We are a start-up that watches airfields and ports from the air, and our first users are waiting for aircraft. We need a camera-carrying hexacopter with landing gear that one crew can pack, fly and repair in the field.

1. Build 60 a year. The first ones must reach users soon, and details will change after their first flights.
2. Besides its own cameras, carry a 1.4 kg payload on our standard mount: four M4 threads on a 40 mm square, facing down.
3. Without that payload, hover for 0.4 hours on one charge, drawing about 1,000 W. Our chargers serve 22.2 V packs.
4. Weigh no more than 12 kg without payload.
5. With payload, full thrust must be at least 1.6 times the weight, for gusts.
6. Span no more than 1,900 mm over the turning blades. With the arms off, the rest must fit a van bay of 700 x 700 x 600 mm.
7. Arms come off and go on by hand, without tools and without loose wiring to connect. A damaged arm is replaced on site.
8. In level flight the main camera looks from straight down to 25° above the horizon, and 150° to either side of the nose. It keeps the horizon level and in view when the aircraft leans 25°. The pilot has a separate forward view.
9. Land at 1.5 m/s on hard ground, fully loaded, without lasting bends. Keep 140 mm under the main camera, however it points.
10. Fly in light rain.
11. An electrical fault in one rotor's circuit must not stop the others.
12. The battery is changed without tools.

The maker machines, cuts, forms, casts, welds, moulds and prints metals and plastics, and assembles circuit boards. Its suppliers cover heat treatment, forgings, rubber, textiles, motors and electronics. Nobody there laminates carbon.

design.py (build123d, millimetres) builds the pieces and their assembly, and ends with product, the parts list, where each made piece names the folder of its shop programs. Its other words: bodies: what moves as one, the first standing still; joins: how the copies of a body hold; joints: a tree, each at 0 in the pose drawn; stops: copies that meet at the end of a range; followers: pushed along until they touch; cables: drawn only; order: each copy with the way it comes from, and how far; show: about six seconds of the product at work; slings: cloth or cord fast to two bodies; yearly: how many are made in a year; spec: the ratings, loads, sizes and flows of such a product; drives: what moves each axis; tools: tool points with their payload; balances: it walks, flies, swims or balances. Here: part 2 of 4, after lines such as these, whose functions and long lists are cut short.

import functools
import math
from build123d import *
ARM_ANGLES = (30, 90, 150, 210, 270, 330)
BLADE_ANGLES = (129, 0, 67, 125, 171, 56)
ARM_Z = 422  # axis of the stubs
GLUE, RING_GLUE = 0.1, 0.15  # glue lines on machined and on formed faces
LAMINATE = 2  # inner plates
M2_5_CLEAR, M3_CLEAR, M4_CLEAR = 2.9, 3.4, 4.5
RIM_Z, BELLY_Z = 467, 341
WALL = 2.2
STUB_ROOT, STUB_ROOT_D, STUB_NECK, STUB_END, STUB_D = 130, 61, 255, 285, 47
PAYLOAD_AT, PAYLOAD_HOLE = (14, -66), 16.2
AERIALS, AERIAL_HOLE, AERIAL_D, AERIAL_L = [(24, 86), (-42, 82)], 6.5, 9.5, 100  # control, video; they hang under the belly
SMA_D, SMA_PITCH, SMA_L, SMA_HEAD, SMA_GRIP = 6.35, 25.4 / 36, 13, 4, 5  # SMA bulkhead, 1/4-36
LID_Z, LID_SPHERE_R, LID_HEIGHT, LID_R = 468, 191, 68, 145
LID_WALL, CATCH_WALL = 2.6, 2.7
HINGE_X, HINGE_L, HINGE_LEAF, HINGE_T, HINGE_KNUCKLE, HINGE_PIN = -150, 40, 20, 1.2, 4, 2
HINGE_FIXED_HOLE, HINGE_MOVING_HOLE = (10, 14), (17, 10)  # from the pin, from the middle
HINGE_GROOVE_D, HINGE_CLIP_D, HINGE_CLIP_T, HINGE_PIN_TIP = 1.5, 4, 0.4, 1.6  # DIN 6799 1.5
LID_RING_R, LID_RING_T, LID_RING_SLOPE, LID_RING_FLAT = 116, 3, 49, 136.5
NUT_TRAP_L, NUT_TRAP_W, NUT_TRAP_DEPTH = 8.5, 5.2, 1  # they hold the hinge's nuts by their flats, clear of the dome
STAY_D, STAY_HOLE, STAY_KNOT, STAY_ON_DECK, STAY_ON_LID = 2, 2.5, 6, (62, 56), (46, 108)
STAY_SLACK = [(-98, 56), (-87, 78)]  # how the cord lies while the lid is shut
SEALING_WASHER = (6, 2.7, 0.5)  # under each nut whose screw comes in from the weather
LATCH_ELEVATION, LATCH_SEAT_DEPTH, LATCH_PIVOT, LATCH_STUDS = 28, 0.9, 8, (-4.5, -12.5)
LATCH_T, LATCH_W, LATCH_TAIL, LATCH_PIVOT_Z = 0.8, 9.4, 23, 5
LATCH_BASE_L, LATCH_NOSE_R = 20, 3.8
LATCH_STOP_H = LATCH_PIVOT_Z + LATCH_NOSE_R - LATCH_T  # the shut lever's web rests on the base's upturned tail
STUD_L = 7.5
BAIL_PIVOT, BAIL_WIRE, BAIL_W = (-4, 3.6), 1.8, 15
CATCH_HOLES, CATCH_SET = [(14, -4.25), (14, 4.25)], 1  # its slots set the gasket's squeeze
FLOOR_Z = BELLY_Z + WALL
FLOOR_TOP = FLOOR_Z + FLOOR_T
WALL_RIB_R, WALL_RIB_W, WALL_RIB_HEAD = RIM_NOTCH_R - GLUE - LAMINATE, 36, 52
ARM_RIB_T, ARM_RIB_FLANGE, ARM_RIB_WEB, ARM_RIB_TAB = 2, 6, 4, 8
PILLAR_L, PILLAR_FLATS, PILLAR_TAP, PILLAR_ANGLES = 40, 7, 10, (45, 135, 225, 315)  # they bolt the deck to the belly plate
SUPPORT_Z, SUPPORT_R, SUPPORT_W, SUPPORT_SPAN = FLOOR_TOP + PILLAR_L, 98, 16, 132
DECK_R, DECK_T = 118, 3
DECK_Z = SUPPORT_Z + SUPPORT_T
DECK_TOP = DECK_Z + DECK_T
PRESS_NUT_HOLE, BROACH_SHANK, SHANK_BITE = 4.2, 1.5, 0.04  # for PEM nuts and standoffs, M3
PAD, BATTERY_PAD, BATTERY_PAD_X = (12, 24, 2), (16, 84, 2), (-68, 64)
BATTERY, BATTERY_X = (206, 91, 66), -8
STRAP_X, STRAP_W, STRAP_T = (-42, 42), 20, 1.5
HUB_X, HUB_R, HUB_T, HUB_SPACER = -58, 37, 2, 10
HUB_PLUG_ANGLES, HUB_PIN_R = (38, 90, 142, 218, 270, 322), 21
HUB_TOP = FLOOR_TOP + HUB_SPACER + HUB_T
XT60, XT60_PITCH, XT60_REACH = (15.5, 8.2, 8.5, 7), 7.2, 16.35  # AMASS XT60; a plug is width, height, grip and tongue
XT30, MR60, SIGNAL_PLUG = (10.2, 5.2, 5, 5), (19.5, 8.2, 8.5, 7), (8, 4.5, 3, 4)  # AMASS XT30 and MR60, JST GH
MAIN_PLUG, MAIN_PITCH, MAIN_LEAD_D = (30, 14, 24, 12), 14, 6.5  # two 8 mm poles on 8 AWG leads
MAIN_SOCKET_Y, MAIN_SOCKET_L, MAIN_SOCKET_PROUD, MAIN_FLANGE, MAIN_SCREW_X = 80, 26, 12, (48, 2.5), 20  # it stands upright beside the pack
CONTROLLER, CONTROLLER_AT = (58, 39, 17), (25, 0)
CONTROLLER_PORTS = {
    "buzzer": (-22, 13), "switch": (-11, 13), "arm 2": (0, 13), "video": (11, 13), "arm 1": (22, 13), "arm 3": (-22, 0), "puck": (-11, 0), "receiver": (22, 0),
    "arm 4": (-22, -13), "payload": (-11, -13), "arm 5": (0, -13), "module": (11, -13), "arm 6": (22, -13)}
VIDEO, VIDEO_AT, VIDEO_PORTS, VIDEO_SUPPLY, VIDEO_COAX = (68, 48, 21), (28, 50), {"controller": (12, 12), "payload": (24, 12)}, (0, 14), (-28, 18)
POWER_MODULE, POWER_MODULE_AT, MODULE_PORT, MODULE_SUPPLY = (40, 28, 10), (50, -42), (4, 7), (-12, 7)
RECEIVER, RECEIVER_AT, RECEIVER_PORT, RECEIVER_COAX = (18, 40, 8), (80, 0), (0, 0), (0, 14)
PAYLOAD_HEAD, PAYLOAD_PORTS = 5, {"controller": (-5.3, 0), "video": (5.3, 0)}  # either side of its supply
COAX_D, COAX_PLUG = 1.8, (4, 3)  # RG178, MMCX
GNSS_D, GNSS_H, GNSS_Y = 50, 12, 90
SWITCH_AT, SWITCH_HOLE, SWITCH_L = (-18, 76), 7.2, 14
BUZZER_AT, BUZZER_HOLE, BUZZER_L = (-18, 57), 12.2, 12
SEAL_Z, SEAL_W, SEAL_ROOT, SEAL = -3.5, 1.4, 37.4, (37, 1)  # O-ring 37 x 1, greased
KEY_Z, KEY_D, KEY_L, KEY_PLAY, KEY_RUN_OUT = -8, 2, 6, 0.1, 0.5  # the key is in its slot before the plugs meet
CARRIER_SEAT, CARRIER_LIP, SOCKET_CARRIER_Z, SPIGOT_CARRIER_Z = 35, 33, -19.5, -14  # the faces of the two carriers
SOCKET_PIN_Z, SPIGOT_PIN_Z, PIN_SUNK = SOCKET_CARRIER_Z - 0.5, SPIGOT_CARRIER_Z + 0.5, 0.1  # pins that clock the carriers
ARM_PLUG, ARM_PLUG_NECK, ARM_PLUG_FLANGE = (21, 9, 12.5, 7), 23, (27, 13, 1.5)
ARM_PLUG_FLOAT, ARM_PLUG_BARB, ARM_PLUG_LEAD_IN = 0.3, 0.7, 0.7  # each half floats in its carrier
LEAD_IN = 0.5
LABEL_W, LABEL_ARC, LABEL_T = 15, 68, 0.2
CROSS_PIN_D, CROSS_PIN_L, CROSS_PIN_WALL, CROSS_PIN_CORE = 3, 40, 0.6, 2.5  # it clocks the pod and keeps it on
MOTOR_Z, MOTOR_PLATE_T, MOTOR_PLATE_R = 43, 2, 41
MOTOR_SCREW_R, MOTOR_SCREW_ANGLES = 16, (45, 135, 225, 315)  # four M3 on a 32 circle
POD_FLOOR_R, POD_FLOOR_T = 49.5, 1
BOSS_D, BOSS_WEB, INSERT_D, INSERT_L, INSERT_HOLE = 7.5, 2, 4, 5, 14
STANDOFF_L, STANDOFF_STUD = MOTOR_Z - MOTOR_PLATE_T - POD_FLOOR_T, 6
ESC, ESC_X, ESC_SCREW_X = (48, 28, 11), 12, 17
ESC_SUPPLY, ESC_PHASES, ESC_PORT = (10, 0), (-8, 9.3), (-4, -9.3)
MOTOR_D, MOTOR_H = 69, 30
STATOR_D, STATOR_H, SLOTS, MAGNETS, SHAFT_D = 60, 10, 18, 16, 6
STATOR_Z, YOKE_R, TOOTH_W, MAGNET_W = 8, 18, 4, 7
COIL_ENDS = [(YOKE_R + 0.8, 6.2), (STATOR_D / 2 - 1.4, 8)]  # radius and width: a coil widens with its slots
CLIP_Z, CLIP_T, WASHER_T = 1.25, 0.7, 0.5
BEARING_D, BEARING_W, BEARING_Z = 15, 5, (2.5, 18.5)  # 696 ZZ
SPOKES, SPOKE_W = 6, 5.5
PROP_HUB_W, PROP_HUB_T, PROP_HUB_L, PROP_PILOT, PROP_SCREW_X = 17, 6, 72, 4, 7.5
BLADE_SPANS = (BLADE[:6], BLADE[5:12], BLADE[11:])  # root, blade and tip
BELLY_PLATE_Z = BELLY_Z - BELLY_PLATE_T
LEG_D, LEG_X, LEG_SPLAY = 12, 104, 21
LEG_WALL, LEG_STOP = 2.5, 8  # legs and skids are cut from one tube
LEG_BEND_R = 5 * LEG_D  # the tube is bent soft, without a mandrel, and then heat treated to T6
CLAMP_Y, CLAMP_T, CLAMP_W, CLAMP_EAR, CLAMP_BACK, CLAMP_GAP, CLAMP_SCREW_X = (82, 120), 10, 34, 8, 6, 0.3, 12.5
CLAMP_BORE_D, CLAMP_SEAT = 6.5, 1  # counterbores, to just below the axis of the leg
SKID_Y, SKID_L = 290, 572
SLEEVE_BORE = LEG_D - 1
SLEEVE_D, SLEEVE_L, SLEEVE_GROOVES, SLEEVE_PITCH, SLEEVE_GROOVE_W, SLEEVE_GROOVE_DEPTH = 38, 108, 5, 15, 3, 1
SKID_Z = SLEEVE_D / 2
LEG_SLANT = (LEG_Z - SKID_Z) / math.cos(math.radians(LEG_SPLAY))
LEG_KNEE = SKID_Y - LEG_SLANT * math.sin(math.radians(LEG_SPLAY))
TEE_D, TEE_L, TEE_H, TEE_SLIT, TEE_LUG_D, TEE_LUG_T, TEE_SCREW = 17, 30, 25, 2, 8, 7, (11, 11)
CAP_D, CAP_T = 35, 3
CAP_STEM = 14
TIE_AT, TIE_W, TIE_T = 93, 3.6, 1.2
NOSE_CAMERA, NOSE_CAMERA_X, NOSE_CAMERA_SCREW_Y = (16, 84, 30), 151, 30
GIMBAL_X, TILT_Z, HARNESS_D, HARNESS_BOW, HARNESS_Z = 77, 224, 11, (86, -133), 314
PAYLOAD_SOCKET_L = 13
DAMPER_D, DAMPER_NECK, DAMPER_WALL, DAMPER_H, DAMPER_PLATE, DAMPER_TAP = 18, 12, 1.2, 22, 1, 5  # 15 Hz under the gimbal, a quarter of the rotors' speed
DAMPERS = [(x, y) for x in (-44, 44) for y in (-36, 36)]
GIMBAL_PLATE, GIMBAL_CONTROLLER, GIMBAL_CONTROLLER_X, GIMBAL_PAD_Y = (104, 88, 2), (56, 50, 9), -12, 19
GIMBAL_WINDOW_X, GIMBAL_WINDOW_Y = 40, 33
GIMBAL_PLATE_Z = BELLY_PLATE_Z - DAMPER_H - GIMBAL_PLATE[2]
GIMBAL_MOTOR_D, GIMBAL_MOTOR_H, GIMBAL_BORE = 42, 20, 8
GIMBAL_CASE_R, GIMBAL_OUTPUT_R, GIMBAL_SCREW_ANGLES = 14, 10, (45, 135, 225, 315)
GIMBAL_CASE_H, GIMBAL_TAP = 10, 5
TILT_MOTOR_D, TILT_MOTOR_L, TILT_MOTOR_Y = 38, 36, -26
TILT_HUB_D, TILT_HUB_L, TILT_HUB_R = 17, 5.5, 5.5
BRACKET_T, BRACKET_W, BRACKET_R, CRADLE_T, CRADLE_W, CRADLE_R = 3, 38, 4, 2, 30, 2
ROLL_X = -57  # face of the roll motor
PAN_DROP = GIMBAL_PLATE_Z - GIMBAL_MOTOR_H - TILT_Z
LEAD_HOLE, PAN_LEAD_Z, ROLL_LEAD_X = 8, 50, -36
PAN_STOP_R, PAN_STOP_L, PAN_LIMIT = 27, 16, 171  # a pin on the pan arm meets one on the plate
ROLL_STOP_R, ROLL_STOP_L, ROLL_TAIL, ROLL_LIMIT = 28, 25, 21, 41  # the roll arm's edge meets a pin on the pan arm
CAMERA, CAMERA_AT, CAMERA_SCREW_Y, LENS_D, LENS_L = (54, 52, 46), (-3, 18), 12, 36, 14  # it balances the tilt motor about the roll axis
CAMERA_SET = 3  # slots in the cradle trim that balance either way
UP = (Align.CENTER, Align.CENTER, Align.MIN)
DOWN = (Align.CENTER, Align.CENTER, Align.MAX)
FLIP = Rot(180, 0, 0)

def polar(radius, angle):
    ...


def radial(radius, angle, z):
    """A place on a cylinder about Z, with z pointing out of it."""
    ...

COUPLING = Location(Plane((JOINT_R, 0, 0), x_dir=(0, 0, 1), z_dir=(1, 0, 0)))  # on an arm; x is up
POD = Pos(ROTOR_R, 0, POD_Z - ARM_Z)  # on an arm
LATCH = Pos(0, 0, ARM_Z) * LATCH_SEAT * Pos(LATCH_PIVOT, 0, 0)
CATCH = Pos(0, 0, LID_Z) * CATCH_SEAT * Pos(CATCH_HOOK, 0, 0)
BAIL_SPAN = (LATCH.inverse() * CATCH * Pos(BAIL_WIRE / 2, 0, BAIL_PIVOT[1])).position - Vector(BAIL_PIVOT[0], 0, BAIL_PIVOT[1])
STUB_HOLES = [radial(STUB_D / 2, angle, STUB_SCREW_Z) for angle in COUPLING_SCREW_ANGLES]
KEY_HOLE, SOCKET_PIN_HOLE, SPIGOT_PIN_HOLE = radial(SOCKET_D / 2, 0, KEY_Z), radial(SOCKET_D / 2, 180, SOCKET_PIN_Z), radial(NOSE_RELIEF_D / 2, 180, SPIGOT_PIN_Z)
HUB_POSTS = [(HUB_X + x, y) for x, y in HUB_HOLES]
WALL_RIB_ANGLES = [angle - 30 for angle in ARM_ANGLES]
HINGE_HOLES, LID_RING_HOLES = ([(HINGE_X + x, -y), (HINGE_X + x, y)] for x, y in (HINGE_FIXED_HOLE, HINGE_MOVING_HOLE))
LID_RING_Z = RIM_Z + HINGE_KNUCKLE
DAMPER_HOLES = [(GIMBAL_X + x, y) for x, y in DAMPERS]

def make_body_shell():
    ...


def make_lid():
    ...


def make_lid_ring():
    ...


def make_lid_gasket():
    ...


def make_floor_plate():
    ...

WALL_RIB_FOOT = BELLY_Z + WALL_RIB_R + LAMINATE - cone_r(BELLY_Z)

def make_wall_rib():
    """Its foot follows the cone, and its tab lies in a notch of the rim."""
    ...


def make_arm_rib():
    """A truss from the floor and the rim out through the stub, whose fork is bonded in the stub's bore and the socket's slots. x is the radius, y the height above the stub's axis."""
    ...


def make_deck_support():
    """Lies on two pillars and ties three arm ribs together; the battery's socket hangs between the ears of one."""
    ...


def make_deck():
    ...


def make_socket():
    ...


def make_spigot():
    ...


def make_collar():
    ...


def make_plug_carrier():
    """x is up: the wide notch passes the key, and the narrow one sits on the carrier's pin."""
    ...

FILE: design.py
def make_leg_clamp():
    """The leg runs along z through the origin; +y is toward the belly plate."""
    top, back = LEG_D / 2 - CLAMP_GAP, LEG_D / 2 + CLAMP_BACK
    with BuildPart() as clamp:
        with BuildSketch() as outline:
            Polygon((-CLAMP_W / 2, top), (-CLAMP_W / 2, top - CLAMP_EAR), (-LEG_D / 2, -back), (LEG_D / 2, -back), (CLAMP_W / 2, top - CLAMP_EAR), (CLAMP_W / 2, top), align=None)
            fillet(outline.vertices().filter_by(lambda v: v.Y < 0), 4)
            with Locations((0, LEG_D / 2)):
                SlotCenterToCenter(LEG_D, LEG_D, rotation=90, mode=Mode.SUBTRACT)
        extrude(amount=CLAMP_T / 2, both=True)
        with Locations(*[Location((side * CLAMP_SCREW_X, -back, 0), (90, 0, 0)) for side in (-1, 1)]):
            CounterBoreHole(M3_CLEAR / 2, CLAMP_BORE_D / 2, back - CLAMP_SEAT)
    return clamp.part


def make_leg():
    """A hoop from skid to skid, so that the moments of the two sides meet in the tube; the origin lies under the middle of the belly plate."""
    out, down = polar(LEG_SLANT - LEG_STOP, 90 - LEG_SPLAY)
    with BuildPart() as leg:
        with BuildLine():
            path = FilletPolyline((0, -LEG_KNEE - out, -down), (0, -LEG_KNEE, 0), (0, LEG_KNEE, 0), (0, LEG_KNEE + out, -down), radius=LEG_BEND_R)
        with BuildSketch(Plane(path @ 0, z_dir=path % 0)):
            Circle(LEG_D / 2)
            Circle(LEG_D / 2 - LEG_WALL, mode=Mode.SUBTRACT)
        sweep()
    return leg.part


def make_skid():
    with BuildPart() as skid:
        with BuildSketch(Plane.YZ):
            Circle(LEG_D / 2)
            Circle(LEG_D / 2 - LEG_WALL, mode=Mode.SUBTRACT)
        extrude(amount=SKID_L / 2, both=True)
    return skid.part


def make_tee():
    """The skid runs along x and the leg up z; two screws across the slit pinch both."""
    with BuildPart() as tee:
        Cylinder(TEE_D / 2, TEE_L, rotation=(0, 90, 0))
        Cylinder(TEE_D / 2 - 0.2, TEE_H, align=UP)
        with BuildSketch(Plane.XZ):
            with Locations((0, TEE_SCREW[1] + TEE_LUG_D / 2)):
                RectangleRounded(TEE_L - 1, TEE_SCREW[1] + TEE_LUG_D / 2, TEE_LUG_D / 2 - 0.5, align=(Align.CENTER, Align.MAX))
        extrude(amount=TEE_LUG_T / 2, both=True)
        Cylinder(LEG_D / 2 + 0.05, TEE_L, rotation=(0, 90, 0), mode=Mode.SUBTRACT)
        with Locations((0, 0, LEG_STOP)):
            Cylinder(LEG_D / 2 + 0.05, TEE_H, align=UP, mode=Mode.SUBTRACT)
        with Locations((0, 0, TEE_H - LEAD_IN)):
            Cone(LEG_D / 2 + 0.05, LEG_D / 2 + 0.05 + LEAD_IN, LEAD_IN, align=UP, mode=Mode.SUBTRACT)
        Box(TEE_L, TEE_SLIT, TEE_H, align=UP, mode=Mode.SUBTRACT)
        with Locations(*[Location((side * TEE_SCREW[0], 0, TEE_SCREW[1]), (90, 0, 0)) for side in (-1, 1)]):
            Cylinder(M2_5_CLEAR / 2, TEE_LUG_T, mode=Mode.SUBTRACT)
    return tee.part


def make_sleeve():
    """A ribbed foam bumper; z runs inward from the skid's end."""
    with BuildPart() as sleeve:
        with BuildSketch(Plane.XZ):
            with Locations((SLEEVE_BORE / 2, 0)):
                Rectangle((SLEEVE_D - SLEEVE_BORE) / 2, SLEEVE_L, align=Align.MIN)
            with Locations(*[(SLEEVE_D / 2, SLEEVE_PITCH * (k + 1)) for k in range(SLEEVE_GROOVES)]):
                Rectangle(2 * SLEEVE_GROOVE_DEPTH, SLEEVE_GROOVE_W, mode=Mode.SUBTRACT)
        revolve(axis=Axis.Z)
    return sleeve.part


def make_end_cap():
    stem = LEG_D / 2 - LEG_WALL - GLUE
    with BuildPart() as cap:
        with BuildSketch(Plane.XZ) as profile:
            Polygon((0, 1 - CAP_T), (CAP_D / 2 - 5, 1 - CAP_T), (CAP_D / 2 - 4, -CAP_T), (CAP_D / 2, -CAP_T), (CAP_D / 2, 0), (stem, 0), (stem, CAP_STEM), (0, CAP_STEM), align=None)
            chamfer([profile.vertices().sort_by_distance(corner)[0] for corner in ((stem, CAP_STEM, 0), (CAP_D / 2, -CAP_T, 0))], 1)
        revolve(axis=Axis.Z)
    return cap.part


# Gimbal


def make_gimbal_plate():
    with BuildPart() as plate:
        with BuildSketch():
            RectangleRounded(*GIMBAL_PLATE[:2], 8)
            Circle(GIMBAL_BORE / 2, mode=Mode.SUBTRACT)
            with PolarLocations(GIMBAL_CASE_R, 4, GIMBAL_SCREW_ANGLES[0]):
                Circle(M2_5_CLEAR / 2, mode=Mode.SUBTRACT)
            with Locations(*DAMPERS):
                Circle(M3_CLEAR / 2, mode=Mode.SUBTRACT)
            with Locations((PAN_STOP_R, 0)):
                Circle(PRESS_NUT_HOLE / 2, mode=Mode.SUBTRACT)
            with GridLocations(0, 2 * GIMBAL_WINDOW_Y, 1, 2):
                RectangleRounded(60, 12, 5, mode=Mode.SUBTRACT)
            with GridLocations(2 * GIMBAL_WINDOW_X, 0, 2, 1):
                RectangleRounded(12, 44, 5, mode=Mode.SUBTRACT)
        extrude(amount=GIMBAL_PLATE[2])
    return plate.part


def bracket(thickness, width, radius, first, second, first_holes, second_holes):
    """An angle with round ends. Its outer faces lie on z = 0 and x = 0, and the ends' centres first along x and second along z.
    A hole is (from the end's centre away from the bend, across, diameter); a slot has its travel as well."""
    bend = radius + thickness
    with BuildPart() as angle:
        with BuildSketch(Plane.XZ):
            with Locations((bend, bend)):
                Circle(bend)
                Circle(radius, mode=Mode.SUBTRACT)
            Rectangle(bend, bend, align=Align.MIN, mode=Mode.INTERSECT)
        extrude(amount=width / 2, both=True)
        for plane, length, holes, way in ((Plane.XY, first, first_holes, 1), (Plane((0, 0, 0), x_dir=(0, 0, 1), z_dir=(-1, 0, 0)), second, second_holes, -1)):
            with BuildSketch(plane):
                with Locations((bend, 0)):
                    Rectangle(length - bend, width, align=(Align.MIN, Align.CENTER))
                with Locations((length, 0)):
                    Circle(width / 2)
                for along, across, d, *travel in holes:
                    with Locations((length + along, across)):
                        if travel:
                            SlotCenterToCenter(*travel, d, mode=Mode.SUBTRACT)
                        else:
                            Circle(d / 2, mode=Mode.SUBTRACT)
            extrude(amount=way * thickness)
    return angle.part


def motor_holes(bore, radius):
    return [(0, 0, bore), *[(*polar(radius, angle), M2_5_CLEAR) for angle in GIMBAL_SCREW_ANGLES]]


PAN_REACH = BRACKET_T + GIMBAL_MOTOR_H - ROLL_X
CRADLE_Y = TILT_MOTOR_Y + TILT_HUB_L
CRADLE_DROP = CAMERA[2] / 2 + CRADLE_T
CRADLE_REACH = CAMERA_AT[1] + CAMERA_SCREW_Y - CRADLE_Y
PAN_ARM = (
    BRACKET_T, BRACKET_W, BRACKET_R, PAN_REACH, PAN_DROP, [*motor_holes(GIMBAL_BORE, GIMBAL_OUTPUT_R), (-PAN_STOP_R, 0, PRESS_NUT_HOLE)],
    [*motor_holes(GIMBAL_BORE, GIMBAL_CASE_R), (-PAN_LEAD_Z, 0, LEAD_HOLE), (-ROLL_STOP_R, 0, PRESS_NUT_HOLE)])
ROLL_ARM = (
    BRACKET_T, BRACKET_W, BRACKET_R, ROLL_TAIL - TILT_MOTOR_Y, -ROLL_X, [(along - ROLL_TAIL, across, d) for along, across, d in motor_holes(GIMBAL_BORE, GIMBAL_OUTPUT_R)],
    [*motor_holes(TILT_HUB_D + 1, GIMBAL_CASE_R), (ROLL_LEAD_X, 0, LEAD_HOLE)])
CRADLE = (CRADLE_T, CRADLE_W, CRADLE_R, CRADLE_REACH, CRADLE_DROP, [(along, 0, M3_CLEAR, 2 * CAMERA_SET) for along in (0, -2 * CAMERA_SCREW_Y)], motor_holes(5, TILT_HUB_R))


def make_pan_arm():
    return bracket(*PAN_ARM)


def make_roll_arm():
    return bracket(*ROLL_ARM)


def make_cradle():
    return bracket(*CRADLE)


# Bought: motor and propeller


def make_motor_base():
    with BuildPart() as base:
        with BuildSketch():
            Circle(STATOR_D / 2)
            with PolarLocations(STATOR_D / 2 - 7, 3, 90, 270):
                SlotOverall(20, 8, rotation=90, mode=Mode.SUBTRACT)
        extrude(amount=4.5)
        Cylinder(BEARING_D / 2 + 2.5, BEARING_Z[1] + BEARING_W, align=UP)
        Cylinder(BEARING_D / 2 - 1, MOTOR_H, align=UP, mode=Mode.SUBTRACT)
        with Locations((0, 0, BEARING_Z[0] + BEARING_W), (0, 0, BEARING_Z[1] + 2 * BEARING_W)):
            Cylinder(BEARING_D / 2, 2 * BEARING_W, align=DOWN, mode=Mode.SUBTRACT)
        with PolarLocations(MOTOR_SCREW_R, 4, MOTOR_SCREW_ANGLES[0]):
            Cylinder(3 / 2, 4.5, align=UP, mode=Mode.SUBTRACT)
    return base.part


def make_motor_stator():
    with BuildPart() as stator:
        with BuildSketch(Plane.XY.offset(STATOR_Z)):
            Circle(STATOR_D / 2)
            Circle(STATOR_D / 2 - 1, mode=Mode.SUBTRACT)
            with PolarLocations(STATOR_D / 2, SLOTS, 180 / SLOTS):
                Rectangle(4, 2, mode=Mode.SUBTRACT)
            with PolarLocations(YOKE_R - 1, SLOTS):
                Rectangle(STATOR_D / 2 - YOKE_R + 0.5, TOOTH_W, align=(Align.MIN, Align.CENTER))
            Circle(YOKE_R)
            Circle(BEARING_D / 2 + 2.5, mode=Mode.SUBTRACT)
        extrude(amount=STATOR_H)
    return stator.part


def make_motor_windings():
    with BuildPart() as coil:
        for radius, width in COIL_ENDS:
            with BuildSketch(Plane.YZ.offset(radius)):
                RectangleRounded(width, STATOR_H + 5, 2.5)
        loft(ruled=True)
        Box(STATOR_D, TOOTH_W, STATOR_H, mode=Mode.SUBTRACT)
    with BuildPart() as windings:
        with Locations((0, 0, STATOR_Z + STATOR_H / 2)):
            with PolarLocations(0, SLOTS):
                add(coil.part)
        with BuildSketch(Plane.XY.offset(STATOR_Z - 2)):  # the links from coil to coil
            Circle(YOKE_R + 2)
            Circle(YOKE_R, mode=Mode.SUBTRACT)
        extrude(amount=1.5)
    return windings.part


def make_motor_bearing():
    with BuildPart() as bearing:
        with BuildSketch(Plane.XZ):
            with Locations((SHAFT_D / 2, 0)):
                Rectangle((BEARING_D - SHAFT_D) / 2, BEARING_W, align=Align.MIN)
            with Locations(*[((BEARING_D + SHAFT_D) / 4, z) for z in (0, BEARING_W)]):
                Rectangle(2, 0.8, mode=Mode.SUBTRACT)  # shields
        revolve(axis=Axis.Z)
    return bearing.part


def make_motor_shaft():
    with BuildPart() as shaft:
        with BuildSketch(Plane.XZ):
            radius, top = SHAFT_D / 2 - 0.01, MOTOR_H + PROP_HUB_T + 1
            Polygon((0, 0.3), (radius, 0.3), (radius, MOTOR_H), (PROP_PILOT / 2, MOTOR_H), (PROP_PILOT / 2, top - LEAD_IN), (PROP_PILOT / 2 - LEAD_IN, top), (0, top), align=None)
            with Locations((2.5, CLIP_Z)):
                Rectangle(1, CLIP_T, align=Align.MIN, mode=Mode.SUBTRACT)
        revolve(axis=Axis.Z)
    return shaft.part


def make_motor_cap():
    rim, hub = MOTOR_D / 2, BEARING_Z[1] + BEARING_W
    with BuildPart() as cap:
        with BuildSketch(Plane.XZ):
            bore = SHAFT_D / 2 - 0.01
            Polygon((bore, hub), (4.2, hub), (4.2, hub + 0.6), (11, hub + 0.6), (12, 26), (29, 24), (31, 22), (rim, 22), (rim, 25), (rim - 2, 26.5), (29, 27), (12, 28.5), (11, MOTOR_H), (bore, MOTOR_H), align=None)
        revolve(axis=Axis.Z)
        with BuildSketch() as windows:
            Circle(28)
            Circle(12.5, mode=Mode.SUBTRACT)
            with PolarLocations(0, SPOKES // 2, 0, 180):
                Rectangle(MOTOR_D, SPOKE_W, mode=Mode.SUBTRACT)
            fillet(windows.vertices(), 2.5)
        extrude(amount=MOTOR_H, mode=Mode.SUBTRACT)
        with Locations((-PROP_SCREW_X, 0, MOTOR_H), (PROP_SCREW_X, 0, MOTOR_H)):
            Cylinder(3 / 2, 5.2, align=DOWN, mode=Mode.SUBTRACT)
    return cap.part


def make_motor_magnet_ring():
    with BuildPart() as ring:
        with BuildSketch(Plane.XY.offset(5)):
            Circle(MOTOR_D / 2)
            Circle(MOTOR_D / 2 - 1.8, mode=Mode.SUBTRACT)
        extrude(amount=17)
        with Locations((0, 0, STATOR_Z + STATOR_H / 2)):
            with PolarLocations(STATOR_D / 2 + 0.4, MAGNETS):
                Box(2.6, MAGNET_W, STATOR_H + 1, align=(Align.MIN, Align.CENTER, Align.CENTER))
    return ring.part


def make_motor_clip():
    with BuildPart() as clip:
        with BuildSketch():
            Circle(5.5)
            Circle(2.5, mode=Mode.SUBTRACT)
            Rectangle(6, 4.1, align=(Align.MIN, Align.CENTER), mode=Mode.SUBTRACT)
        extrude(amount=CLIP_T)
    return clip.part


def aerofoil(radius, nose_y, nose_z, tail_y, tail_z, thick):
    nose, tail = Vector(radius, nose_y, nose_z), Vector(radius, tail_y, tail_z)
    up = Vector(1, 0, 0).cross(nose - tail).normalized()
    camber = min((nose - tail).length / 60, 0.9)
    stations = ((0.06, 0.6), (0.3, 1), (0.65, 0.7), (1, 0.12))  # share of the chord, share of the thickness
    upper, lower = ([nose + (tail - nose) * u + up * (camber * 4 * u * (1 - u) + way * share * thick / 2) for u, share in stations] for way in (1, -1))
    return Wire([Edge.make_spline([*reversed(upper), nose, *lower], parameters=list(range(9))), Edge.make_line(lower[-1], upper[-1])])


@functools.cache
def make_propeller_ccw():
    with BuildPart() as propeller:
        with BuildSketch():
            RectangleRounded(PROP_HUB_L, PROP_HUB_W, 2)
        extrude(amount=PROP_HUB_T)
        with PolarLocations(0, 2):
            for span in BLADE_SPANS:
                add(Solid.make_loft([aerofoil(*row) for row in span]))
        Hole(PROP_PILOT / 2 + 0.02)
        with GridLocations(2 * PROP_SCREW_X, 0, 2, 1):
            Hole(3.1 / 2)
    return propeller.part


def make_propeller_cw():
    with BuildPart() as propeller:
        add(make_propeller_ccw())
        mirror(about=Plane.XZ, mode=Mode.REPLACE)
    return propeller.part


# Bought: hinge and latch


def hinge_leaf(z, knuckles, hole_x, hole_y):
    """The pin runs along y through the origin."""
    pitch = HINGE_L / 3
    with BuildPart() as leaf:
        with BuildSketch(Plane.XY.offset(z)):
            with Locations((HINGE_KNUCKLE / 2 + 0.3, 0)):
                Rectangle(HINGE_LEAF - HINGE_KNUCKLE / 2 - 0.3, HINGE_L, align=(Align.MIN, Align.CENTER))
            with Locations(*[(0, k * pitch) for k in knuckles]):
                Rectangle(HINGE_KNUCKLE, pitch - 0.1, align=(Align.MIN, Align.CENTER))
            with Locations((hole_x, -hole_y), (hole_x, hole_y)):
                Circle(2.7 / 2, mode=Mode.SUBTRACT)
        extrude(amount=HINGE_T)
        with Locations(*[Location((0, k * pitch, 0), (90, 0, 0)) for k in knuckles]):
            Cylinder(HINGE_KNUCKLE / 2, pitch - 0.1)
            Cylinder(HINGE_PIN / 2 + (0.03 if knuckles == (0,) else 0), pitch, mode=Mode.SUBTRACT)
    return leaf.part


def make_hinge_fixed_leaf():
    return hinge_leaf(-HINGE_KNUCKLE / 2, (-1, 1), *HINGE_FIXED_HOLE)


def make_hinge_moving_leaf():
    return hinge_leaf(HINGE_KNUCKLE / 2 - HINGE_T, (0,), *HINGE_MOVING_HOLE)


def make_hinge_pin():
    with BuildPart() as pin:
        Cylinder(HINGE_PIN / 2, HINGE_L - 0.1)
        with Locations((0, 0, HINGE_L / 2 - 0.05)):
            Cylinder(HINGE_KNUCKLE / 2 - 0.3, 1, align=UP)
        with Locations((0, 0, 0.05 - HINGE_L / 2)):
            Cylinder(HINGE_GROOVE_D / 2, HINGE_PIN_TIP, align=DOWN)
        with Locations((0, 0, -HINGE_L / 2 - HINGE_PIN_TIP)):
            Cylinder(HINGE_PIN / 2, HINGE_PIN_TIP - HINGE_CLIP_T - 0.04, align=UP)
    return pin.part


def make_latch_base():
    wide, ear = LATCH_W - 2 * LATCH_T - 0.3, 2.7
    with BuildPart() as base:
        with Locations((ear, 0, 0)):
            Box(LATCH_BASE_L, wide, LATCH_T, align=(Align.MAX, Align.CENTER, Align.MIN))
        with Locations((ear - LATCH_BASE_L, 0, 0)):
            Box(LATCH_T, wide, LATCH_STOP_H, align=(Align.MIN, Align.CENTER, Align.MIN))
        with BuildSketch(Plane.XZ):
            with Locations((0, LATCH_PIVOT_Z)):
                Circle(ear)
                Rectangle(2 * ear, LATCH_PIVOT_Z, align=(Align.CENTER, Align.MAX))
        extrude(amount=wide / 2, both=True)
        with Locations((0, 0, LATCH_T)):
            Box(3 * ear, wide - 2 * LATCH_T, 10, align=UP, mode=Mode.SUBTRACT)
        with Locations(Location((0, 0, LATCH_PIVOT_Z), (90, 0, 0))):
            Cylinder(1, LATCH_W + 1)
        with Locations(*[(x, 0, 0) for x in LATCH_STUDS]):
            Cylinder(2.5 / 2, STUD_L, align=DOWN)
    return base.part


def make_latch_lever():
    nose = LATCH_NOSE_R
    top = LATCH_PIVOT_Z + nose
    with BuildPart() as lever:
        with BuildSketch(Plane.XZ):
            with Locations((0, LATCH_PIVOT_Z)):
                Circle(nose)
            with Locations(BAIL_PIVOT):
                Circle(BAIL_WIRE / 2 + LATCH_T)
            with Locations((LATCH_T - LATCH_TAIL, top - LATCH_T)):
                Circle(LATCH_T)
            make_hull()
        extrude(amount=LATCH_W / 2, both=True)
        with Locations((0, 0, top - LATCH_T)):
            Box(3 * LATCH_TAIL, LATCH_W - 2 * LATCH_T, top, align=DOWN, mode=Mode.SUBTRACT)
        with Locations((0, 0, top)):
            Box(1.5 * nose, LATCH_W - 2 * LATCH_T, 4 * LATCH_T, mode=Mode.SUBTRACT)
            Box(nose, LATCH_W - 2 * LATCH_T, 4 * LATCH_T, align=(Align.MIN, Align.CENTER, Align.CENTER), mode=Mode.SUBTRACT)
        for (x, z), d in (((0, LATCH_PIVOT_Z), 2), (BAIL_PIVOT, BAIL_WIRE)):
            with Locations(Location((x, 0, z), (90, 0, 0))):
                Cylinder(d / 2 + 0.05, 2 * LATCH_W, mode=Mode.SUBTRACT)
    return lever.part


def make_latch_bail():
    y = (BAIL_W - BAIL_WIRE) / 2
    with BuildPart() as bail:
        with BuildLine():
            FilletPolyline((-BAIL_WIRE / 2, -y), (BAIL_SPAN.length, -y), (BAIL_SPAN.length, y), (-BAIL_WIRE / 2, y), radius=2.3)
        with BuildSketch(Plane((-BAIL_WIRE / 2, -y, 0), z_dir=(1, 0, 0))):
            Circle(BAIL_WIRE / 2)
        sweep()
        inner = LATCH_W / 2 - LATCH_T
        with Locations(*[Location((0, side * (inner + y) / 2, 0), (90, 0, 0)) for side in (-1, 1)]):
            Cylinder(BAIL_WIRE / 2 - 0.02, y - inner)
    return bail.part


def make_latch_catch():
    curl = BAIL_PIVOT[1] + 0.75 * BAIL_WIRE
    with BuildPart() as catch:
        with BuildSketch():
            RectangleRounded(CATCH_HOLES[0][0] + CATCH_SET + 3, BAIL_W, 2, align=(Align.MIN, Align.CENTER))
            with Locations(*CATCH_HOLES):
                SlotCenterToCenter(2 * CATCH_SET, 2.7, mode=Mode.SUBTRACT)
        extrude(amount=LATCH_T)
        with BuildSketch(Plane.XZ):
            with Locations((BAIL_WIRE, curl)):
                Circle(BAIL_WIRE + LATCH_T)
                Circle(BAIL_WIRE, mode=Mode.SUBTRACT)
                Rectangle(5, 5, align=(Align.MAX, Align.MIN), mode=Mode.INTERSECT)
            Rectangle(LATCH_T, curl, align=(Align.MAX, Align.MIN))
        extrude(amount=BAIL_W / 4, both=True)
    return catch.part


def make_lid_stay():
    """A cord with a stopper knot under the deck and one on the lid's ring; the origin lies in the deck's top face."""
    low, ends = 3.5 * STAY_D, [(*STAY_ON_DECK, -DECK_T - STAY_KNOT / 2), (*STAY_ON_LID, LID_RING_Z + LID_RING_T + STAY_KNOT / 2 - DECK_TOP)]
    with BuildPart() as stay:
        with BuildLine():
            FilletPolyline(ends[0], *[(x, y, low) for x, y in (STAY_ON_DECK, *STAY_SLACK, STAY_ON_LID)], ends[1], radius=3 * STAY_D)
        with BuildSketch(Plane(ends[0])):
            Circle(STAY_D / 2)
        sweep()
        with Locations(*ends):
            Cylinder(STAY_KNOT / 2, STAY_KNOT)
    return stay.part


# Bought: electrics and cameras; their cases are plain


def keyed(plug, play=0.0):
    """The section of a plug's tongue: two corners of one end are cut, so that it goes in one way only."""
    with BuildSketch() as section:
        Rectangle(plug[1] - 2 - play, plug[0] - 2.4 - play)
        chamfer(section.vertices().group_by(Axis.Y)[-1], plug[1] / 5)
    return section.sketch


def port(plug):
    """The room that a plug's tongue goes into; its mouth lies on z = 0."""
    with BuildPart() as room:
        extrude(keyed(plug), amount=-plug[3] - 0.5)
    return room.part


def make_case(size, corner=3, tapped=(), ports=(), coax=None):
    """A unit's case, standing on z = 0, with M3 holes in its underside and its sockets on top."""
    with BuildPart() as case:
        with BuildSketch():
            RectangleRounded(*size[:2], corner)
        extrude(amount=size[2])
        chamfer(case.edges().group_by(Axis.Z)[-1], 0.8)
        for at in tapped:
            with Locations(at):
                Cylinder(3 / 2, 6, align=UP, mode=Mode.SUBTRACT)
        for plug, place in ports:
            with Locations(Pos(0, 0, size[2]) * place):
                add(port(plug), mode=Mode.SUBTRACT)
        if coax:
            with Locations((*coax, size[2])):
                Cylinder(COAX_PLUG[0] / 2, COAX_PLUG[1], align=UP)
    return case.part


ESC_HOLES = [(-ESC_SCREW_X, 0), (ESC_SCREW_X, 0)]
NOSE_CAMERA_HOLES = [(0, -NOSE_CAMERA_SCREW_Y), (0, NOSE_CAMERA_SCREW_Y)]
CAMERA_HOLES = [(-CAMERA_AT[0], -CAMERA_SCREW_Y), (-CAMERA_AT[0], CAMERA_SCREW_Y)]
PORTS = {  # the sockets of each unit: the plug, and its place on the unit's top
    "Flight controller": [(SIGNAL_PLUG, Pos(*at)) for at in CONTROLLER_PORTS.values()],
    "Video transmitter": [(XT30, Pos(*VIDEO_SUPPLY)), *[(SIGNAL_PLUG, Pos(*at)) for at in VIDEO_PORTS.values()]],
    "Power module": [(XT30, Pos(*MODULE_SUPPLY)), (SIGNAL_PLUG, Pos(*MODULE_PORT))],
    "Receiver": [(SIGNAL_PLUG, Pos(*RECEIVER_PORT))],
    "Payload socket": [(XT30, Location()), *[(SIGNAL_PLUG, Pos(*at)) for at in PAYLOAD_PORTS.values()]],
    "Speed controller": [(XT60, Pos(*ESC_SUPPLY)), (MR60, Pos(*ESC_PHASES) * Rot(0, 0, 90)), (SIGNAL_PLUG, Pos(*ESC_PORT) * Rot(0, 0, 90))],
}


def make_video_transmitter():
    with BuildPart() as unit:
        add(make_case(VIDEO, ports=PORTS["Video transmitter"], coax=VIDEO_COAX))
        with BuildSketch(Plane.XY.offset(VIDEO[2])):  # fan grille
            with Locations((-VIDEO[0] / 4, 0)):
                Circle(10)
                with GridLocations(0, 4, 1, 4):
                    Rectangle(22, 1.5, mode=Mode.SUBTRACT)
        extrude(amount=-2, mode=Mode.SUBTRACT)
    return unit.part


def make_battery():
    with BuildPart() as pack:
        Box(*BATTERY, align=UP)
        fillet(pack.edges().filter_by(Axis.X), 4)
    return pack.part


def make_battery_strap():
    """Round the pack and under the deck; the origin lies on the deck's underside."""
    width, height = BATTERY[1], BATTERY[2] + DECK_T + BATTERY_PAD[2]
    with BuildPart() as strap:
        with BuildSketch(Plane.YZ):
            with Locations((0, height / 2)):
                RectangleRounded(width + 2 * STRAP_T, height + 2 * STRAP_T, 1 + STRAP_T)
                RectangleRounded(width, height, 1, mode=Mode.SUBTRACT)
        extrude(amount=STRAP_W / 2, both=True)
    return strap.part


def make_puck(d, height):
    with BuildPart() as puck:
        Cylinder(d / 2, height, align=UP)
        fillet(puck.edges().group_by(Axis.Z)[-1], height / 4)
    return puck.part


def make_housing(plug, length):
    """The fixed half of a keyed plug: its mouth lies on z = 0 and its body behind it."""
    with BuildPart() as housing:
        with BuildSketch():
            RectangleRounded(plug[1], plug[0], 2)
        extrude(amount=-length)
        add(port(plug), mode=Mode.SUBTRACT)
    return housing.part


def make_plug(plug):
    """The loose half: its tongue points to -z, and is tight in its socket."""
    width, height, grip, tongue = plug
    with BuildPart() as loose:
        with BuildSketch():
            RectangleRounded(height, width, height / 4)
        extrude(amount=grip)
        extrude(keyed(plug, -0.03), amount=-tongue)
    return loose.part

def make_battery_socket():
    with BuildPart() as socket:
        add(make_housing(MAIN_PLUG, MAIN_SOCKET_L))
        with BuildSketch(Plane.XY.offset(-MAIN_SOCKET_PROUD)):
            RectangleRounded(MAIN_PLUG[1], MAIN_FLANGE[0], 3)
            Rectangle(MAIN_PLUG[1] - 1, MAIN_PLUG[0] - 1.5, mode=Mode.SUBTRACT)
            with GridLocations(0, 2 * MAIN_SCREW_X, 1, 2):
                Circle(M3_CLEAR / 2, mode=Mode.SUBTRACT)
        extrude(amount=MAIN_FLANGE[1])
    return socket.part


def arm_connector():
    """What both halves share: a flange that lies on the carrier at z = 0, a neck that floats in its window, and two barbs that spring out behind it."""
    width, height, length, _ = ARM_PLUG
    tip = ARM_PLUG_NECK / 2 + ARM_PLUG_FLOAT + ARM_PLUG_BARB
    with BuildPart() as half:
        for size, amount in (((ARM_PLUG_FLANGE[1], ARM_PLUG_FLANGE[0]), ARM_PLUG_FLANGE[2]), ((height, ARM_PLUG_NECK), -LAMINATE), ((height, width), -length)):
            with BuildSketch():
                RectangleRounded(*size, 2)
            extrude(amount=amount)
        with BuildSketch(Plane.YZ):
            root, catch = width / 2 + LEAD_IN, -LAMINATE - GLUE
            Polygon((root - ARM_PLUG_BARB, -length), (root, -length), (tip, catch), (tip - ARM_PLUG_BARB, catch), align=None)
            mirror(about=Plane.YZ)
        extrude(amount=height / 4, both=True)
    return half.part


def make_arm_receptacle():
    with BuildPart() as receptacle:
        add(arm_connector())
        with Locations((0, 0, ARM_PLUG_FLANGE[2])):
            add(port(ARM_PLUG), mode=Mode.SUBTRACT)
        chamfer(receptacle.faces().sort_by(Axis.Z)[-1].inner_wires()[0].edges(), ARM_PLUG_LEAD_IN)
    return receptacle.part


def make_arm_plug():
    with BuildPart() as plug:
        add(arm_connector())
        extrude(keyed(ARM_PLUG, 0.2), amount=SPIGOT_CARRIER_Z - SOCKET_CARRIER_Z - ARM_PLUG_FLANGE[2] + ARM_PLUG[3])
        chamfer(plug.edges().group_by(Axis.Z)[-1], ARM_PLUG_LEAD_IN)
    return plug.part


def make_safety_switch():
    with BuildPart() as switch:
        with BuildSketch(Plane.XZ):
            Polygon((0, -SWITCH_L), (3.5, -SWITCH_L), (3.5, 0), (6, 0), (6, 2), (2.5, 2), (2.5, 6), (0, 6), align=None)
        revolve(axis=Axis.Z)
    return switch.part


def make_buzzer():
    with BuildPart() as buzzer:
        with BuildSketch(Plane.XZ):
            Polygon((0, -BUZZER_L), (6, -BUZZER_L), (6, 0), (7.5, 0), (7.5, 2), (6.5, 3), (1.5, 3), (1.5, 1), (0, 1), align=None)
        revolve(axis=Axis.Z)
    return buzzer.part


def make_bulkhead(thread, length, head_d, head_h, bore, ports=()):
    """A fitting that stands through the floor: its head lies on z = 0."""
    with BuildPart() as fitting:
        Cylinder(head_d / 2, head_h, align=UP)
        Cylinder(thread / 2, length, align=DOWN)
        chamfer(fitting.edges().group_by(Axis.Z)[-1], 1)
        with Locations((0, 0, -length)):
            Cylinder(bore / 2, length - 2, align=UP, mode=Mode.SUBTRACT)
        for plug, place in ports:
            with Locations(Pos(0, 0, head_h) * place):
                add(port(plug), mode=Mode.SUBTRACT)
    return fitting.part


def make_aerial():
    """It points to -z."""
    with BuildPart() as aerial:
        with BuildSketch(Plane.XZ) as profile:
            tip = (0.4 * AERIAL_D, -AERIAL_L)
            Polygon((0, -AERIAL_L), tip, (AERIAL_D / 2, -AERIAL_L / 4), (AERIAL_D / 2, 0), (SMA_D / 2, 0), (SMA_D / 2, -SMA_GRIP), (0, -SMA_GRIP), align=None)
            fillet(profile.vertices().sort_by_distance((*tip, 0))[0], 2)
        revolve(axis=Axis.Z)
    return aerial.part


def make_payload_plug():
    drop = FLOOR_TOP - PAYLOAD_SOCKET_L - HARNESS_Z
    with BuildPart() as plug:
        Cylinder(9, drop + 8, align=DOWN)
        fillet(plug.edges().group_by(Axis.Z)[0], 4)
        Cylinder(6, 8, align=UP)
        with Locations(Location((0, 0, -drop), (90, 0, 0))):
            Cylinder(7, 18, align=UP)
    return plug.part


def make_nose_camera():
    with BuildPart() as camera:
        add(make_case(NOSE_CAMERA, 2, NOSE_CAMERA_HOLES))
        with BuildSketch(Plane.YZ.offset(NOSE_CAMERA[0] / 2)):
            with Locations((0, NOSE_CAMERA[2] / 2)):
                Circle(7)
                with GridLocations(60, 0, 2, 1):  # lamps
                    SlotOverall(12, 6)
        extrude(amount=1.5)
        with Locations(Location((NOSE_CAMERA[0] / 2 + 1.5, 0, NOSE_CAMERA[2] / 2), (0, 90, 0))):
            Cylinder(4.5, 3, mode=Mode.SUBTRACT)
    return camera.part


def make_camera():
    with BuildPart() as camera:
        add(make_case(CAMERA, 5, CAMERA_HOLES))
        with Locations(Location((CAMERA[0] / 2, 0, CAMERA[2] / 2), (0, 90, 0))):
            Cylinder(LENS_D / 2, LENS_L, align=UP)
            with Locations((0, 0, LENS_L)):
                Cone(LENS_D / 2 - 5, LENS_D / 2 - 2, 3, align=DOWN, mode=Mode.SUBTRACT)
    return camera.part


def make_gimbal_motor_case():
    with BuildPart() as case:
        Cylinder(GIMBAL_MOTOR_D / 2, GIMBAL_CASE_H, align=UP)
        Hole(GIMBAL_BORE / 2 + 2.02)
        with PolarLocations(GIMBAL_CASE_R, 4, GIMBAL_SCREW_ANGLES[0]):
            Cylinder(2.5 / 2, GIMBAL_TAP, align=UP, mode=Mode.SUBTRACT)
    return case.part


def make_gimbal_motor_rotor():
    with BuildPart() as rotor:
        with Locations((0, 0, GIMBAL_MOTOR_H)):
            Cylinder(GIMBAL_MOTOR_D / 2, GIMBAL_MOTOR_H - GIMBAL_CASE_H - 0.5, align=DOWN)
            chamfer(rotor.edges().group_by(Axis.Z)[-1], 1.5)
            Cylinder(GIMBAL_BORE / 2 + 2, GIMBAL_MOTOR_H - 0.5, align=DOWN)
            Hole(GIMBAL_BORE / 2 + 0.3)
            with PolarLocations(GIMBAL_OUTPUT_R, 4, GIMBAL_SCREW_ANGLES[0]):
                Cylinder(2.5 / 2, GIMBAL_TAP, align=DOWN, mode=Mode.SUBTRACT)
    return rotor.part


def make_tilt_motor_case():
    with BuildPart() as case:
        Cylinder(TILT_MOTOR_D / 2, TILT_MOTOR_L, align=DOWN)
        chamfer(case.edges().group_by(Axis.Z)[0], 0.8)
        Cylinder(TILT_HUB_D / 2 + 0.02, TILT_MOTOR_L - 4, align=DOWN, mode=Mode.SUBTRACT)
        with PolarLocations(GIMBAL_CASE_R, 4, GIMBAL_SCREW_ANGLES[0]):
            Cylinder(2.5 / 2, GIMBAL_TAP, align=DOWN, mode=Mode.SUBTRACT)
    return case.part


def make_tilt_motor_rotor():
    with BuildPart() as rotor:
        with Locations((0, 0, TILT_HUB_L)):
            Cylinder(TILT_HUB_D / 2, TILT_HUB_L + TILT_MOTOR_L - 4.2, align=DOWN)
            with PolarLocations(TILT_HUB_R, 4, GIMBAL_SCREW_ANGLES[0]):
                Cylinder(2.5 / 2, GIMBAL_TAP, align=DOWN, mode=Mode.SUBTRACT)
    return rotor.part


# Bought: fasteners and small parts

BUTTON_HEADS = {2.5: (4.7, 1.4, 1.5), 3: (5.7, 1.65, 2), 4: (7.6, 2.2, 2.5)}  # ISO 7380: across, high, key
SINK_D = 6.72  # ISO 10642 M3


def make_button_screw(d, length):
    head, high, key = BUTTON_HEADS[d]
    with BuildPart() as screw:
        with BuildSketch(Plane.XZ):
            with BuildLine():
                Polyline((0.2 * head, high), (0, high), (0, -length), (0.38 * d, -length), (d / 2, 0.12 * d - length), (d / 2, 0), (head / 2, 0), (head / 2, 0.15 * high))
                RadiusArc((head / 2, 0.15 * high), (0.2 * head, high), -0.6 * head)
            make_face()
        revolve(axis=Axis.Z)
        with BuildSketch(Plane.XY.offset(high)):
            RegularPolygon(key / 2, 6, major_radius=False)
        extrude(amount=-0.6 * high, mode=Mode.SUBTRACT)
    return screw.part


def make_countersunk_screw(length):
    with BuildPart() as screw:
        with BuildSketch(Plane.XZ):
            Polygon((0, -length), (1.2, -length), (1.5, 0.3 - length), (1.5, 1.5 - SINK_D / 2), (SINK_D / 2, 0), (0, 0), align=None)
        revolve(axis=Axis.Z)
        with BuildSketch():
            RegularPolygon(1, 6, major_radius=False)
        extrude(amount=-1.3, mode=Mode.SUBTRACT)
    return screw.part


def make_nut(d, flats, height, collar=0.0):
    with BuildPart() as nut:
        with BuildSketch():
            RegularPolygon(flats / 2, 6, major_radius=False)
        extrude(amount=height)
        Cylinder(0.47 * flats, height + collar, align=UP)
        Hole(d / 2)
    return nut.part


def make_ring(outer, bore, height, align=UP):
    """Washers and inserts."""
    with BuildPart() as ring:
        Cylinder(outer / 2, height, align=align)
        Hole(bore / 2)
    return ring.part


def make_snap_bush(hole, sheet):
    """Guards a lead from a plate's edge; its flange lies on z = 0."""
    with BuildPart() as bush:
        Cylinder(hole / 2 + 1, 0.8, align=UP)
        Cylinder(hole / 2 + 0.02, sheet, align=DOWN)
        Hole(hole / 2 - 0.8)
    return bush.part


def make_cross_pin():
    """A slotted spring pin, drawn closed in its hole; it runs down from z = 0."""
    with BuildPart() as pin:
        Cylinder(CROSS_PIN_D / 2, CROSS_PIN_L, align=DOWN)
        chamfer(pin.edges().filter_by(GeomType.CIRCLE), CROSS_PIN_WALL / 2)
        Hole(CROSS_PIN_D / 2 - CROSS_PIN_WALL)
        Box(CROSS_PIN_WALL / 2, CROSS_PIN_D, CROSS_PIN_L, align=(Align.CENTER, Align.MAX, Align.MAX), mode=Mode.SUBTRACT)
    return pin.part


def make_pillar():
    with BuildPart() as pillar:
        with BuildSketch():
            RegularPolygon(PILLAR_FLATS / 2, 6, major_radius=False)
        extrude(amount=PILLAR_L)
        with Locations(FLIP, Pos(0, 0, PILLAR_L)):
            Hole(4 / 2, PILLAR_TAP)
    return pillar.part


def make_standoff():
    """Its stud points to -z."""
    with BuildPart() as standoff:
        with BuildSketch():
            RegularPolygon(5.5 / 2, 6, major_radius=False)
        extrude(amount=STANDOFF_L)
        Cylinder(3 / 2, STANDOFF_STUD, align=DOWN)
        with Locations((0, 0, STANDOFF_L)):
            Hole(3 / 2, STANDOFF_STUD + 1)
    return standoff.part


def make_press_nut(d, body_d, height, shank_d, shank_l=BROACH_SHANK):
    """A nut or standoff whose shank is pressed into a plate below z = 0."""
    with BuildPart() as nut:  # the shank's knurl or clinch ring is not drawn
        Cylinder(body_d / 2, height, align=UP)
        Cylinder(shank_d / 2, shank_l, align=DOWN)
        Hole(d / 2)
    return nut.part


def make_key_pin():
    with BuildPart() as pin:
        Cylinder(KEY_D / 2, KEY_L, align=UP)
        chamfer(pin.edges().filter_by(GeomType.CIRCLE), 0.2)
    return pin.part


def make_o_ring(bore, cord):
    with BuildPart() as ring:
        Torus((bore + cord) / 2, cord / 2)
    return ring.part


def make_hinge_clip():
    with BuildPart() as clip:
        with BuildSketch():
            Circle(HINGE_CLIP_D / 2)
            Circle(HINGE_GROOVE_D / 2, mode=Mode.SUBTRACT)
            Rectangle(HINGE_CLIP_D, 0.85 * HINGE_GROOVE_D, align=(Align.MIN, Align.CENTER), mode=Mode.SUBTRACT)
        extrude(amount=HINGE_CLIP_T)
    return clip.part


def make_arm_label():
    with BuildPart() as label:  # tells which arm goes into which socket
        with BuildSketch(Plane.XZ):
            with Locations((STUB_D / 2, 0)):
                Rectangle(LABEL_T, LABEL_W, align=(Align.MIN, Align.CENTER))
        revolve(axis=Axis.Z, revolution_arc=LABEL_ARC)
    return label.part


def make_cable_tie():
    with BuildPart() as tie:
        Cylinder(SLEEVE_D / 2, TIE_W)
        with Locations((SLEEVE_D / 2 + 1, 0, 0)):
            Box(4.6, 6.4, 6.2)
        Hole(SLEEVE_D / 2 - TIE_T)
    return tie.part


def make_damper_plate():
    with BuildPart() as plate:
        Cylinder(DAMPER_NECK / 2, DAMPER_PLATE, align=UP)
        Cylinder(3, DAMPER_TAP + 1, align=UP)
        Cylinder(3 / 2, DAMPER_TAP, align=UP, mode=Mode.SUBTRACT)
    return plate.part


def make_damper_rubber():
    """A hollow ball between two necks."""
    with BuildPart() as rubber:
        with BuildSketch(Plane.XZ):
            Circle(DAMPER_D / 2)
            Rectangle(DAMPER_NECK, DAMPER_H - 2 * DAMPER_PLATE)
            Circle(DAMPER_D / 2 - DAMPER_WALL, mode=Mode.SUBTRACT)
            with Locations((3, 0)):
                Rectangle(DAMPER_D, DAMPER_H, align=(Align.MIN, Align.CENTER), mode=Mode.INTERSECT)
        revolve(axis=Axis.Z)
    return rubber.part


# Places

ARMS = [Pos(0, 0, ARM_Z) * Rot(0, 0, angle) for angle in ARM_ANGLES]
COUPLINGS = [arm * COUPLING for arm in ARMS]
PODS = [arm * POD for arm in ARMS]
MOTORS = [pod * Pos(0, 0, MOTOR_Z) for pod in PODS]
ROTORS = [motor * Rot(0, 0, blade - angle) for motor, blade, angle in zip(MOTORS, BLADE_ANGLES, ARM_ANGLES)]
RED_ARMS = (0, 5)  # either side of the nose
HINGE = Pos(HINGE_X, 0, RIM_Z + HINGE_KNUCKLE / 2)
BAIL = LATCH * Pos(BAIL_PIVOT[0], 0, BAIL_PIVOT[1]) * Rot(0, -math.degrees(math.atan2(BAIL_SPAN.Z, BAIL_SPAN.X)), 0)
HUB = Pos(HUB_X, 0, HUB_TOP)
HUB_PLUGS = [HUB * radial(HUB_PIN_R + XT60_REACH, angle, XT60[1] / 2) for angle in HUB_PLUG_ANGLES]
MAIN_SOCKET = Pos(0, -MAIN_SOCKET_Y, DECK_Z + MAIN_SOCKET_PROUD) * Rot(0, 0, 90)
UNIT_Z, BATTERY_Z, SHELF_TOP = FLOOR_TOP + PAD[2], DECK_TOP + BATTERY_PAD[2], LID_RING_Z + LID_RING_T
SIDES = [Rot(0, 0, 180), Location()]
TEES = [side * Pos(x, SKID_Y, SKID_Z) * Rot(LEG_SPLAY, 0, 0) for side in SIDES for x in (-LEG_X, LEG_X)]
SKID_ENDS = [side * Pos(way * SKID_L / 2, SKID_Y, SKID_Z) * Rot(0, -90 * way, 0) for side in SIDES for way in (-1, 1)]
GIMBAL = Pos(GIMBAL_X, 0, TILT_Z)
GIMBAL_TOP = GIMBAL_PLATE_Z + GIMBAL_PLATE[2]
PAN_MOTOR = Pos(GIMBAL_X, 0, GIMBAL_PLATE_Z) * FLIP
ROLL_MOTOR = GIMBAL * Pos(ROLL_X - GIMBAL_MOTOR_H, 0, 0) * Rot(0, 90, 0)
TILT_MOTOR = GIMBAL * Pos(0, TILT_MOTOR_Y, 0) * Rot(-90, 0, 0)
CAMERA_PLACE = GIMBAL * Pos(*CAMERA_AT, -CAMERA[2] / 2)
SENSOR_PAD = GIMBAL * Pos(0, CAMERA_AT[1], -CRADLE_DROP) * FLIP
BUSHES = [  # the plate that each sits in, and its place
    ("Gimbal plate-1", Pos(GIMBAL_X, 0, GIMBAL_TOP)),
    ("Pan arm-1", PAN_MOTOR * Pos(0, 0, GIMBAL_MOTOR_H + BRACKET_T)),
    *[("Pan arm-1", Pos(0, 0, z) * ROLL_MOTOR * Pos(0, 0, -BRACKET_T) * FLIP) for z in (0, PAN_LEAD_Z)],
    ("Roll arm-1", ROLL_MOTOR * Pos(0, 0, GIMBAL_MOTOR_H + BRACKET_T)),
    ("Roll arm-1", TILT_MOTOR * Pos(ROLL_LEAD_X, 0, BRACKET_T)),
    ("Belly plate-1", Pos(NOSE_CAMERA_X, 0, BELLY_PLATE_Z) * FLIP),
]
PADS = {  # what each group of pads carries
    "Flight controller-1": [Pos(CONTROLLER_AT[0] + x, CONTROLLER_AT[1], FLOOR_TOP) for x in (-18, 18)],
    "Video transmitter-1": [Pos(VIDEO_AT[0] + x, VIDEO_AT[1], FLOOR_TOP) for x in (-20, 20)],
    "Power module-1": [Pos(*POWER_MODULE_AT, FLOOR_TOP) * Rot(0, 0, 90)],
    "Receiver-1": [Pos(*RECEIVER_AT, FLOOR_TOP)],
    "Satellite puck-1": [Pos(x, GNSS_Y, SHELF_TOP) for x in (-10, 10)],
    "Gimbal controller-1": [Pos(GIMBAL_X + GIMBAL_CONTROLLER_X, y, GIMBAL_TOP) * Rot(0, 0, 90) for y in (-GIMBAL_PAD_Y, GIMBAL_PAD_Y)],
    "Attitude sensor-1": [SENSOR_PAD * Rot(0, 0, 90)],
}
TOPS = {  # the face of each unit that has its sockets
    **{unit: [Pos(*at, UNIT_Z + size[2])] for unit, at, size in (
        ("Flight controller", CONTROLLER_AT, CONTROLLER), ("Video transmitter", VIDEO_AT, VIDEO), ("Power module", POWER_MODULE_AT, POWER_MODULE), ("Receiver", RECEIVER_AT, RECEIVER))},
    "Payload socket": [Pos(*PAYLOAD_AT, FLOOR_TOP + PAYLOAD_HEAD)],
    "Speed controller": [pod * Pos(ESC_X, 0, POD_FLOOR_T + ESC[2]) for pod in PODS],
}
PLUGS = {  # for each plug of a kind, the unit that it sits in and its place
    name: [(f"{unit}-{k}", top * place) for unit in TOPS for k, top in enumerate(TOPS[unit], 1) for plug, place in PORTS[unit] if plug == kind]
    for name, kind in (("Signal plug", SIGNAL_PLUG), ("Supply plug", XT30), ("Speed controller plug", XT60), ("Phase plug", MR60))}


def circle_of(radius, angles, z=0.0):
    return [Pos(*polar(radius, angle), z) for angle in angles]


def copies(piece, *levels):
    """The piece at every place of each level within every place of the level before."""
    places = [Location()]
    for level in levels:
        places = [outer * inner for outer in places for inner in level]
    return [place * piece for place in places]


if __name__ == "__main__":
    collar, carrier, label, insert = make_collar(), make_plug_carrier(), make_arm_label(), make_ring(INSERT_D, 3, INSERT_L, DOWN)
    m2_5x6, m3x6, m3x8, pin, aerial = make_button_screw(2.5, 6), make_button_screw(3, 6), make_button_screw(3, 8), make_key_pin(), make_aerial()
    m2_5_nut, m2_5_lock_nut, gimbal_case, gimbal_rotor = make_nut(2.5, 5, 2), make_nut(2.5, 5, 2.3, 1.2), make_gimbal_motor_case(), make_gimbal_motor_rotor()
    hub_posts, on_washer = [Pos(*at, 0) for at in HUB_POSTS], Pos(0, 0, SEALING_WASHER[2]) * Rot(0, 0, 30)
    hinge_seats, catch_seats = [Pos(*at, RIM_Z - WALL) * FLIP for at in HINGE_HOLES], [CATCH * Pos(*at, -CATCH_WALL) * FLIP for at in CATCH_HOLES]
    latch_seats = [LATCH * Pos(x, 0, -WALL) * FLIP for x in LATCH_STUDS]
    tee_screws = [Location((side * TEE_SCREW[0], 0, TEE_SCREW[1]), (90, 0, 0)) for side in (-1, 1)]
    main_screws, sunk = [Pos(x, -MAIN_SOCKET_Y, 0) for x in (-MAIN_SCREW_X, MAIN_SCREW_X)], Pos(0, 0, -PIN_SUNK - KEY_L)
    dampers = [Pos(*at, GIMBAL_TOP) for at in DAMPER_HOLES]
    case_screws, rotor_screws = circle_of(GIMBAL_CASE_R, GIMBAL_SCREW_ANGLES), circle_of(GIMBAL_OUTPUT_R, GIMBAL_SCREW_ANGLES, GIMBAL_MOTOR_H + BRACKET_T)
    assembly = Compound(children=[
        Pos(0, 0, ARM_Z) * make_body_shell(),  # Body shell-1
        Pos(0, 0, FLOOR_Z) * make_floor_plate(),  # Floor plate-1
        *copies(make_wall_rib(), [Rot(0, 0, angle) for angle in WALL_RIB_ANGLES], [Location(Plane.YZ.offset(WALL_RIB_R)) * Pos(0, WALL_RIB_FOOT, 0)]),  # Wall rib
        *copies(make_arm_rib(), ARMS, [Pos(0, ARM_RIB_T / 2, 0) * Rot(90, 0, 0)]),  # Arm rib
        *copies(make_pillar(), circle_of(SUPPORT_R, PILLAR_ANGLES, FLOOR_TOP)),  # Deck pillar
        *copies(make_deck_support(), [Pos(0, 0, SUPPORT_Z) * Rot(0, 0, angle) for angle in (0, 180)]),  # Deck support
        Pos(0, 0, DECK_Z) * make_deck(),  # Deck-1
        *copies(make_button_screw(4, 14), circle_of(SUPPORT_R, PILLAR_ANGLES, DECK_TOP)),  # Deck screw
        Pos(0, 0, RIM_Z) * make_lid_gasket(),  # Lid gasket-1
        Pos(0, 0, LID_Z) * make_lid(),  # Lid-1
        Pos(0, 0, LID_RING_Z) * make_lid_ring(),  # Lid ring-1
        Pos(0, 0, DECK_TOP) * make_lid_stay(),  # Lid stay-1
        HINGE * make_hinge_fixed_leaf(),  # Hinge fixed leaf-1
        HINGE * make_hinge_moving_leaf(),  # Hinge moving leaf-1
        HINGE * Rot(90, 0, 0) * make_hinge_pin(),  # Hinge pin-1
        HINGE * Rot(90, 0, -90) * Pos(0, 0, -HINGE_L / 2 - HINGE_CLIP_T) * make_hinge_clip(),  # Hinge clip-1
        *copies(make_button_screw(2.5, 8), [Pos(*at, RIM_Z + HINGE_T) for at in HINGE_HOLES]),  # Hinge screw
        *copies(m2_5x6, [Pos(*at, LID_RING_Z - HINGE_T) * FLIP for at in LID_RING_HOLES]),  # Lid ring screw
        *copies(m2_5_nut, [place * on_washer for place in hinge_seats] + [Pos(*at, SHELF_TOP - NUT_TRAP_DEPTH) * Rot(0, 0, 30) for at in LID_RING_HOLES]),  # Hinge nut
        LATCH * make_latch_base(),  # Latch base-1
        LATCH * make_latch_lever(),  # Latch lever-1
        BAIL * make_latch_bail(),  # Latch bail-1
        CATCH * make_latch_catch(),  # Latch catch-1
        *copies(m2_5x6, [CATCH * Pos(*at, LATCH_T) for at in CATCH_HOLES]),  # Catch screw
        *copies(m2_5_nut, catch_seats, [on_washer]),  # Catch nut
        *copies(m2_5_lock_nut, latch_seats, [on_washer]),  # Latch nut
        *copies(make_ring(*SEALING_WASHER), hinge_seats + latch_seats + catch_seats),  # Sealing washer
        *copies(make_socket(), COUPLINGS),  # Socket
        *copies(pin, COUPLINGS, [KEY_HOLE * sunk]),  # Key pin
        *copies(pin, COUPLINGS, [SOCKET_PIN_HOLE * sunk, SPIGOT_PIN_HOLE * sunk]),  # Carrier pin
        *copies(carrier, COUPLINGS, [Pos(0, 0, SOCKET_CARRIER_Z - LAMINATE), Pos(0, 0, SPIGOT_CARRIER_Z)]),  # Plug carrier
        *copies(make_arm_receptacle(), COUPLINGS, [Pos(0, 0, SOCKET_CARRIER_Z)]),  # Arm receptacle
        *copies(make_arm_plug(), COUPLINGS, [Pos(0, 0, SPIGOT_CARRIER_Z) * Rot(0, 180, 0)]),  # Arm plug
        *copies(make_button_screw(2.5, 5), COUPLINGS, STUB_HOLES),  # Stub screw
        *copies(make_spigot(), COUPLINGS),  # Spigot
        *copies(make_o_ring(*SEAL), COUPLINGS, [Pos(0, 0, SEAL_Z)]),  # Spigot seal
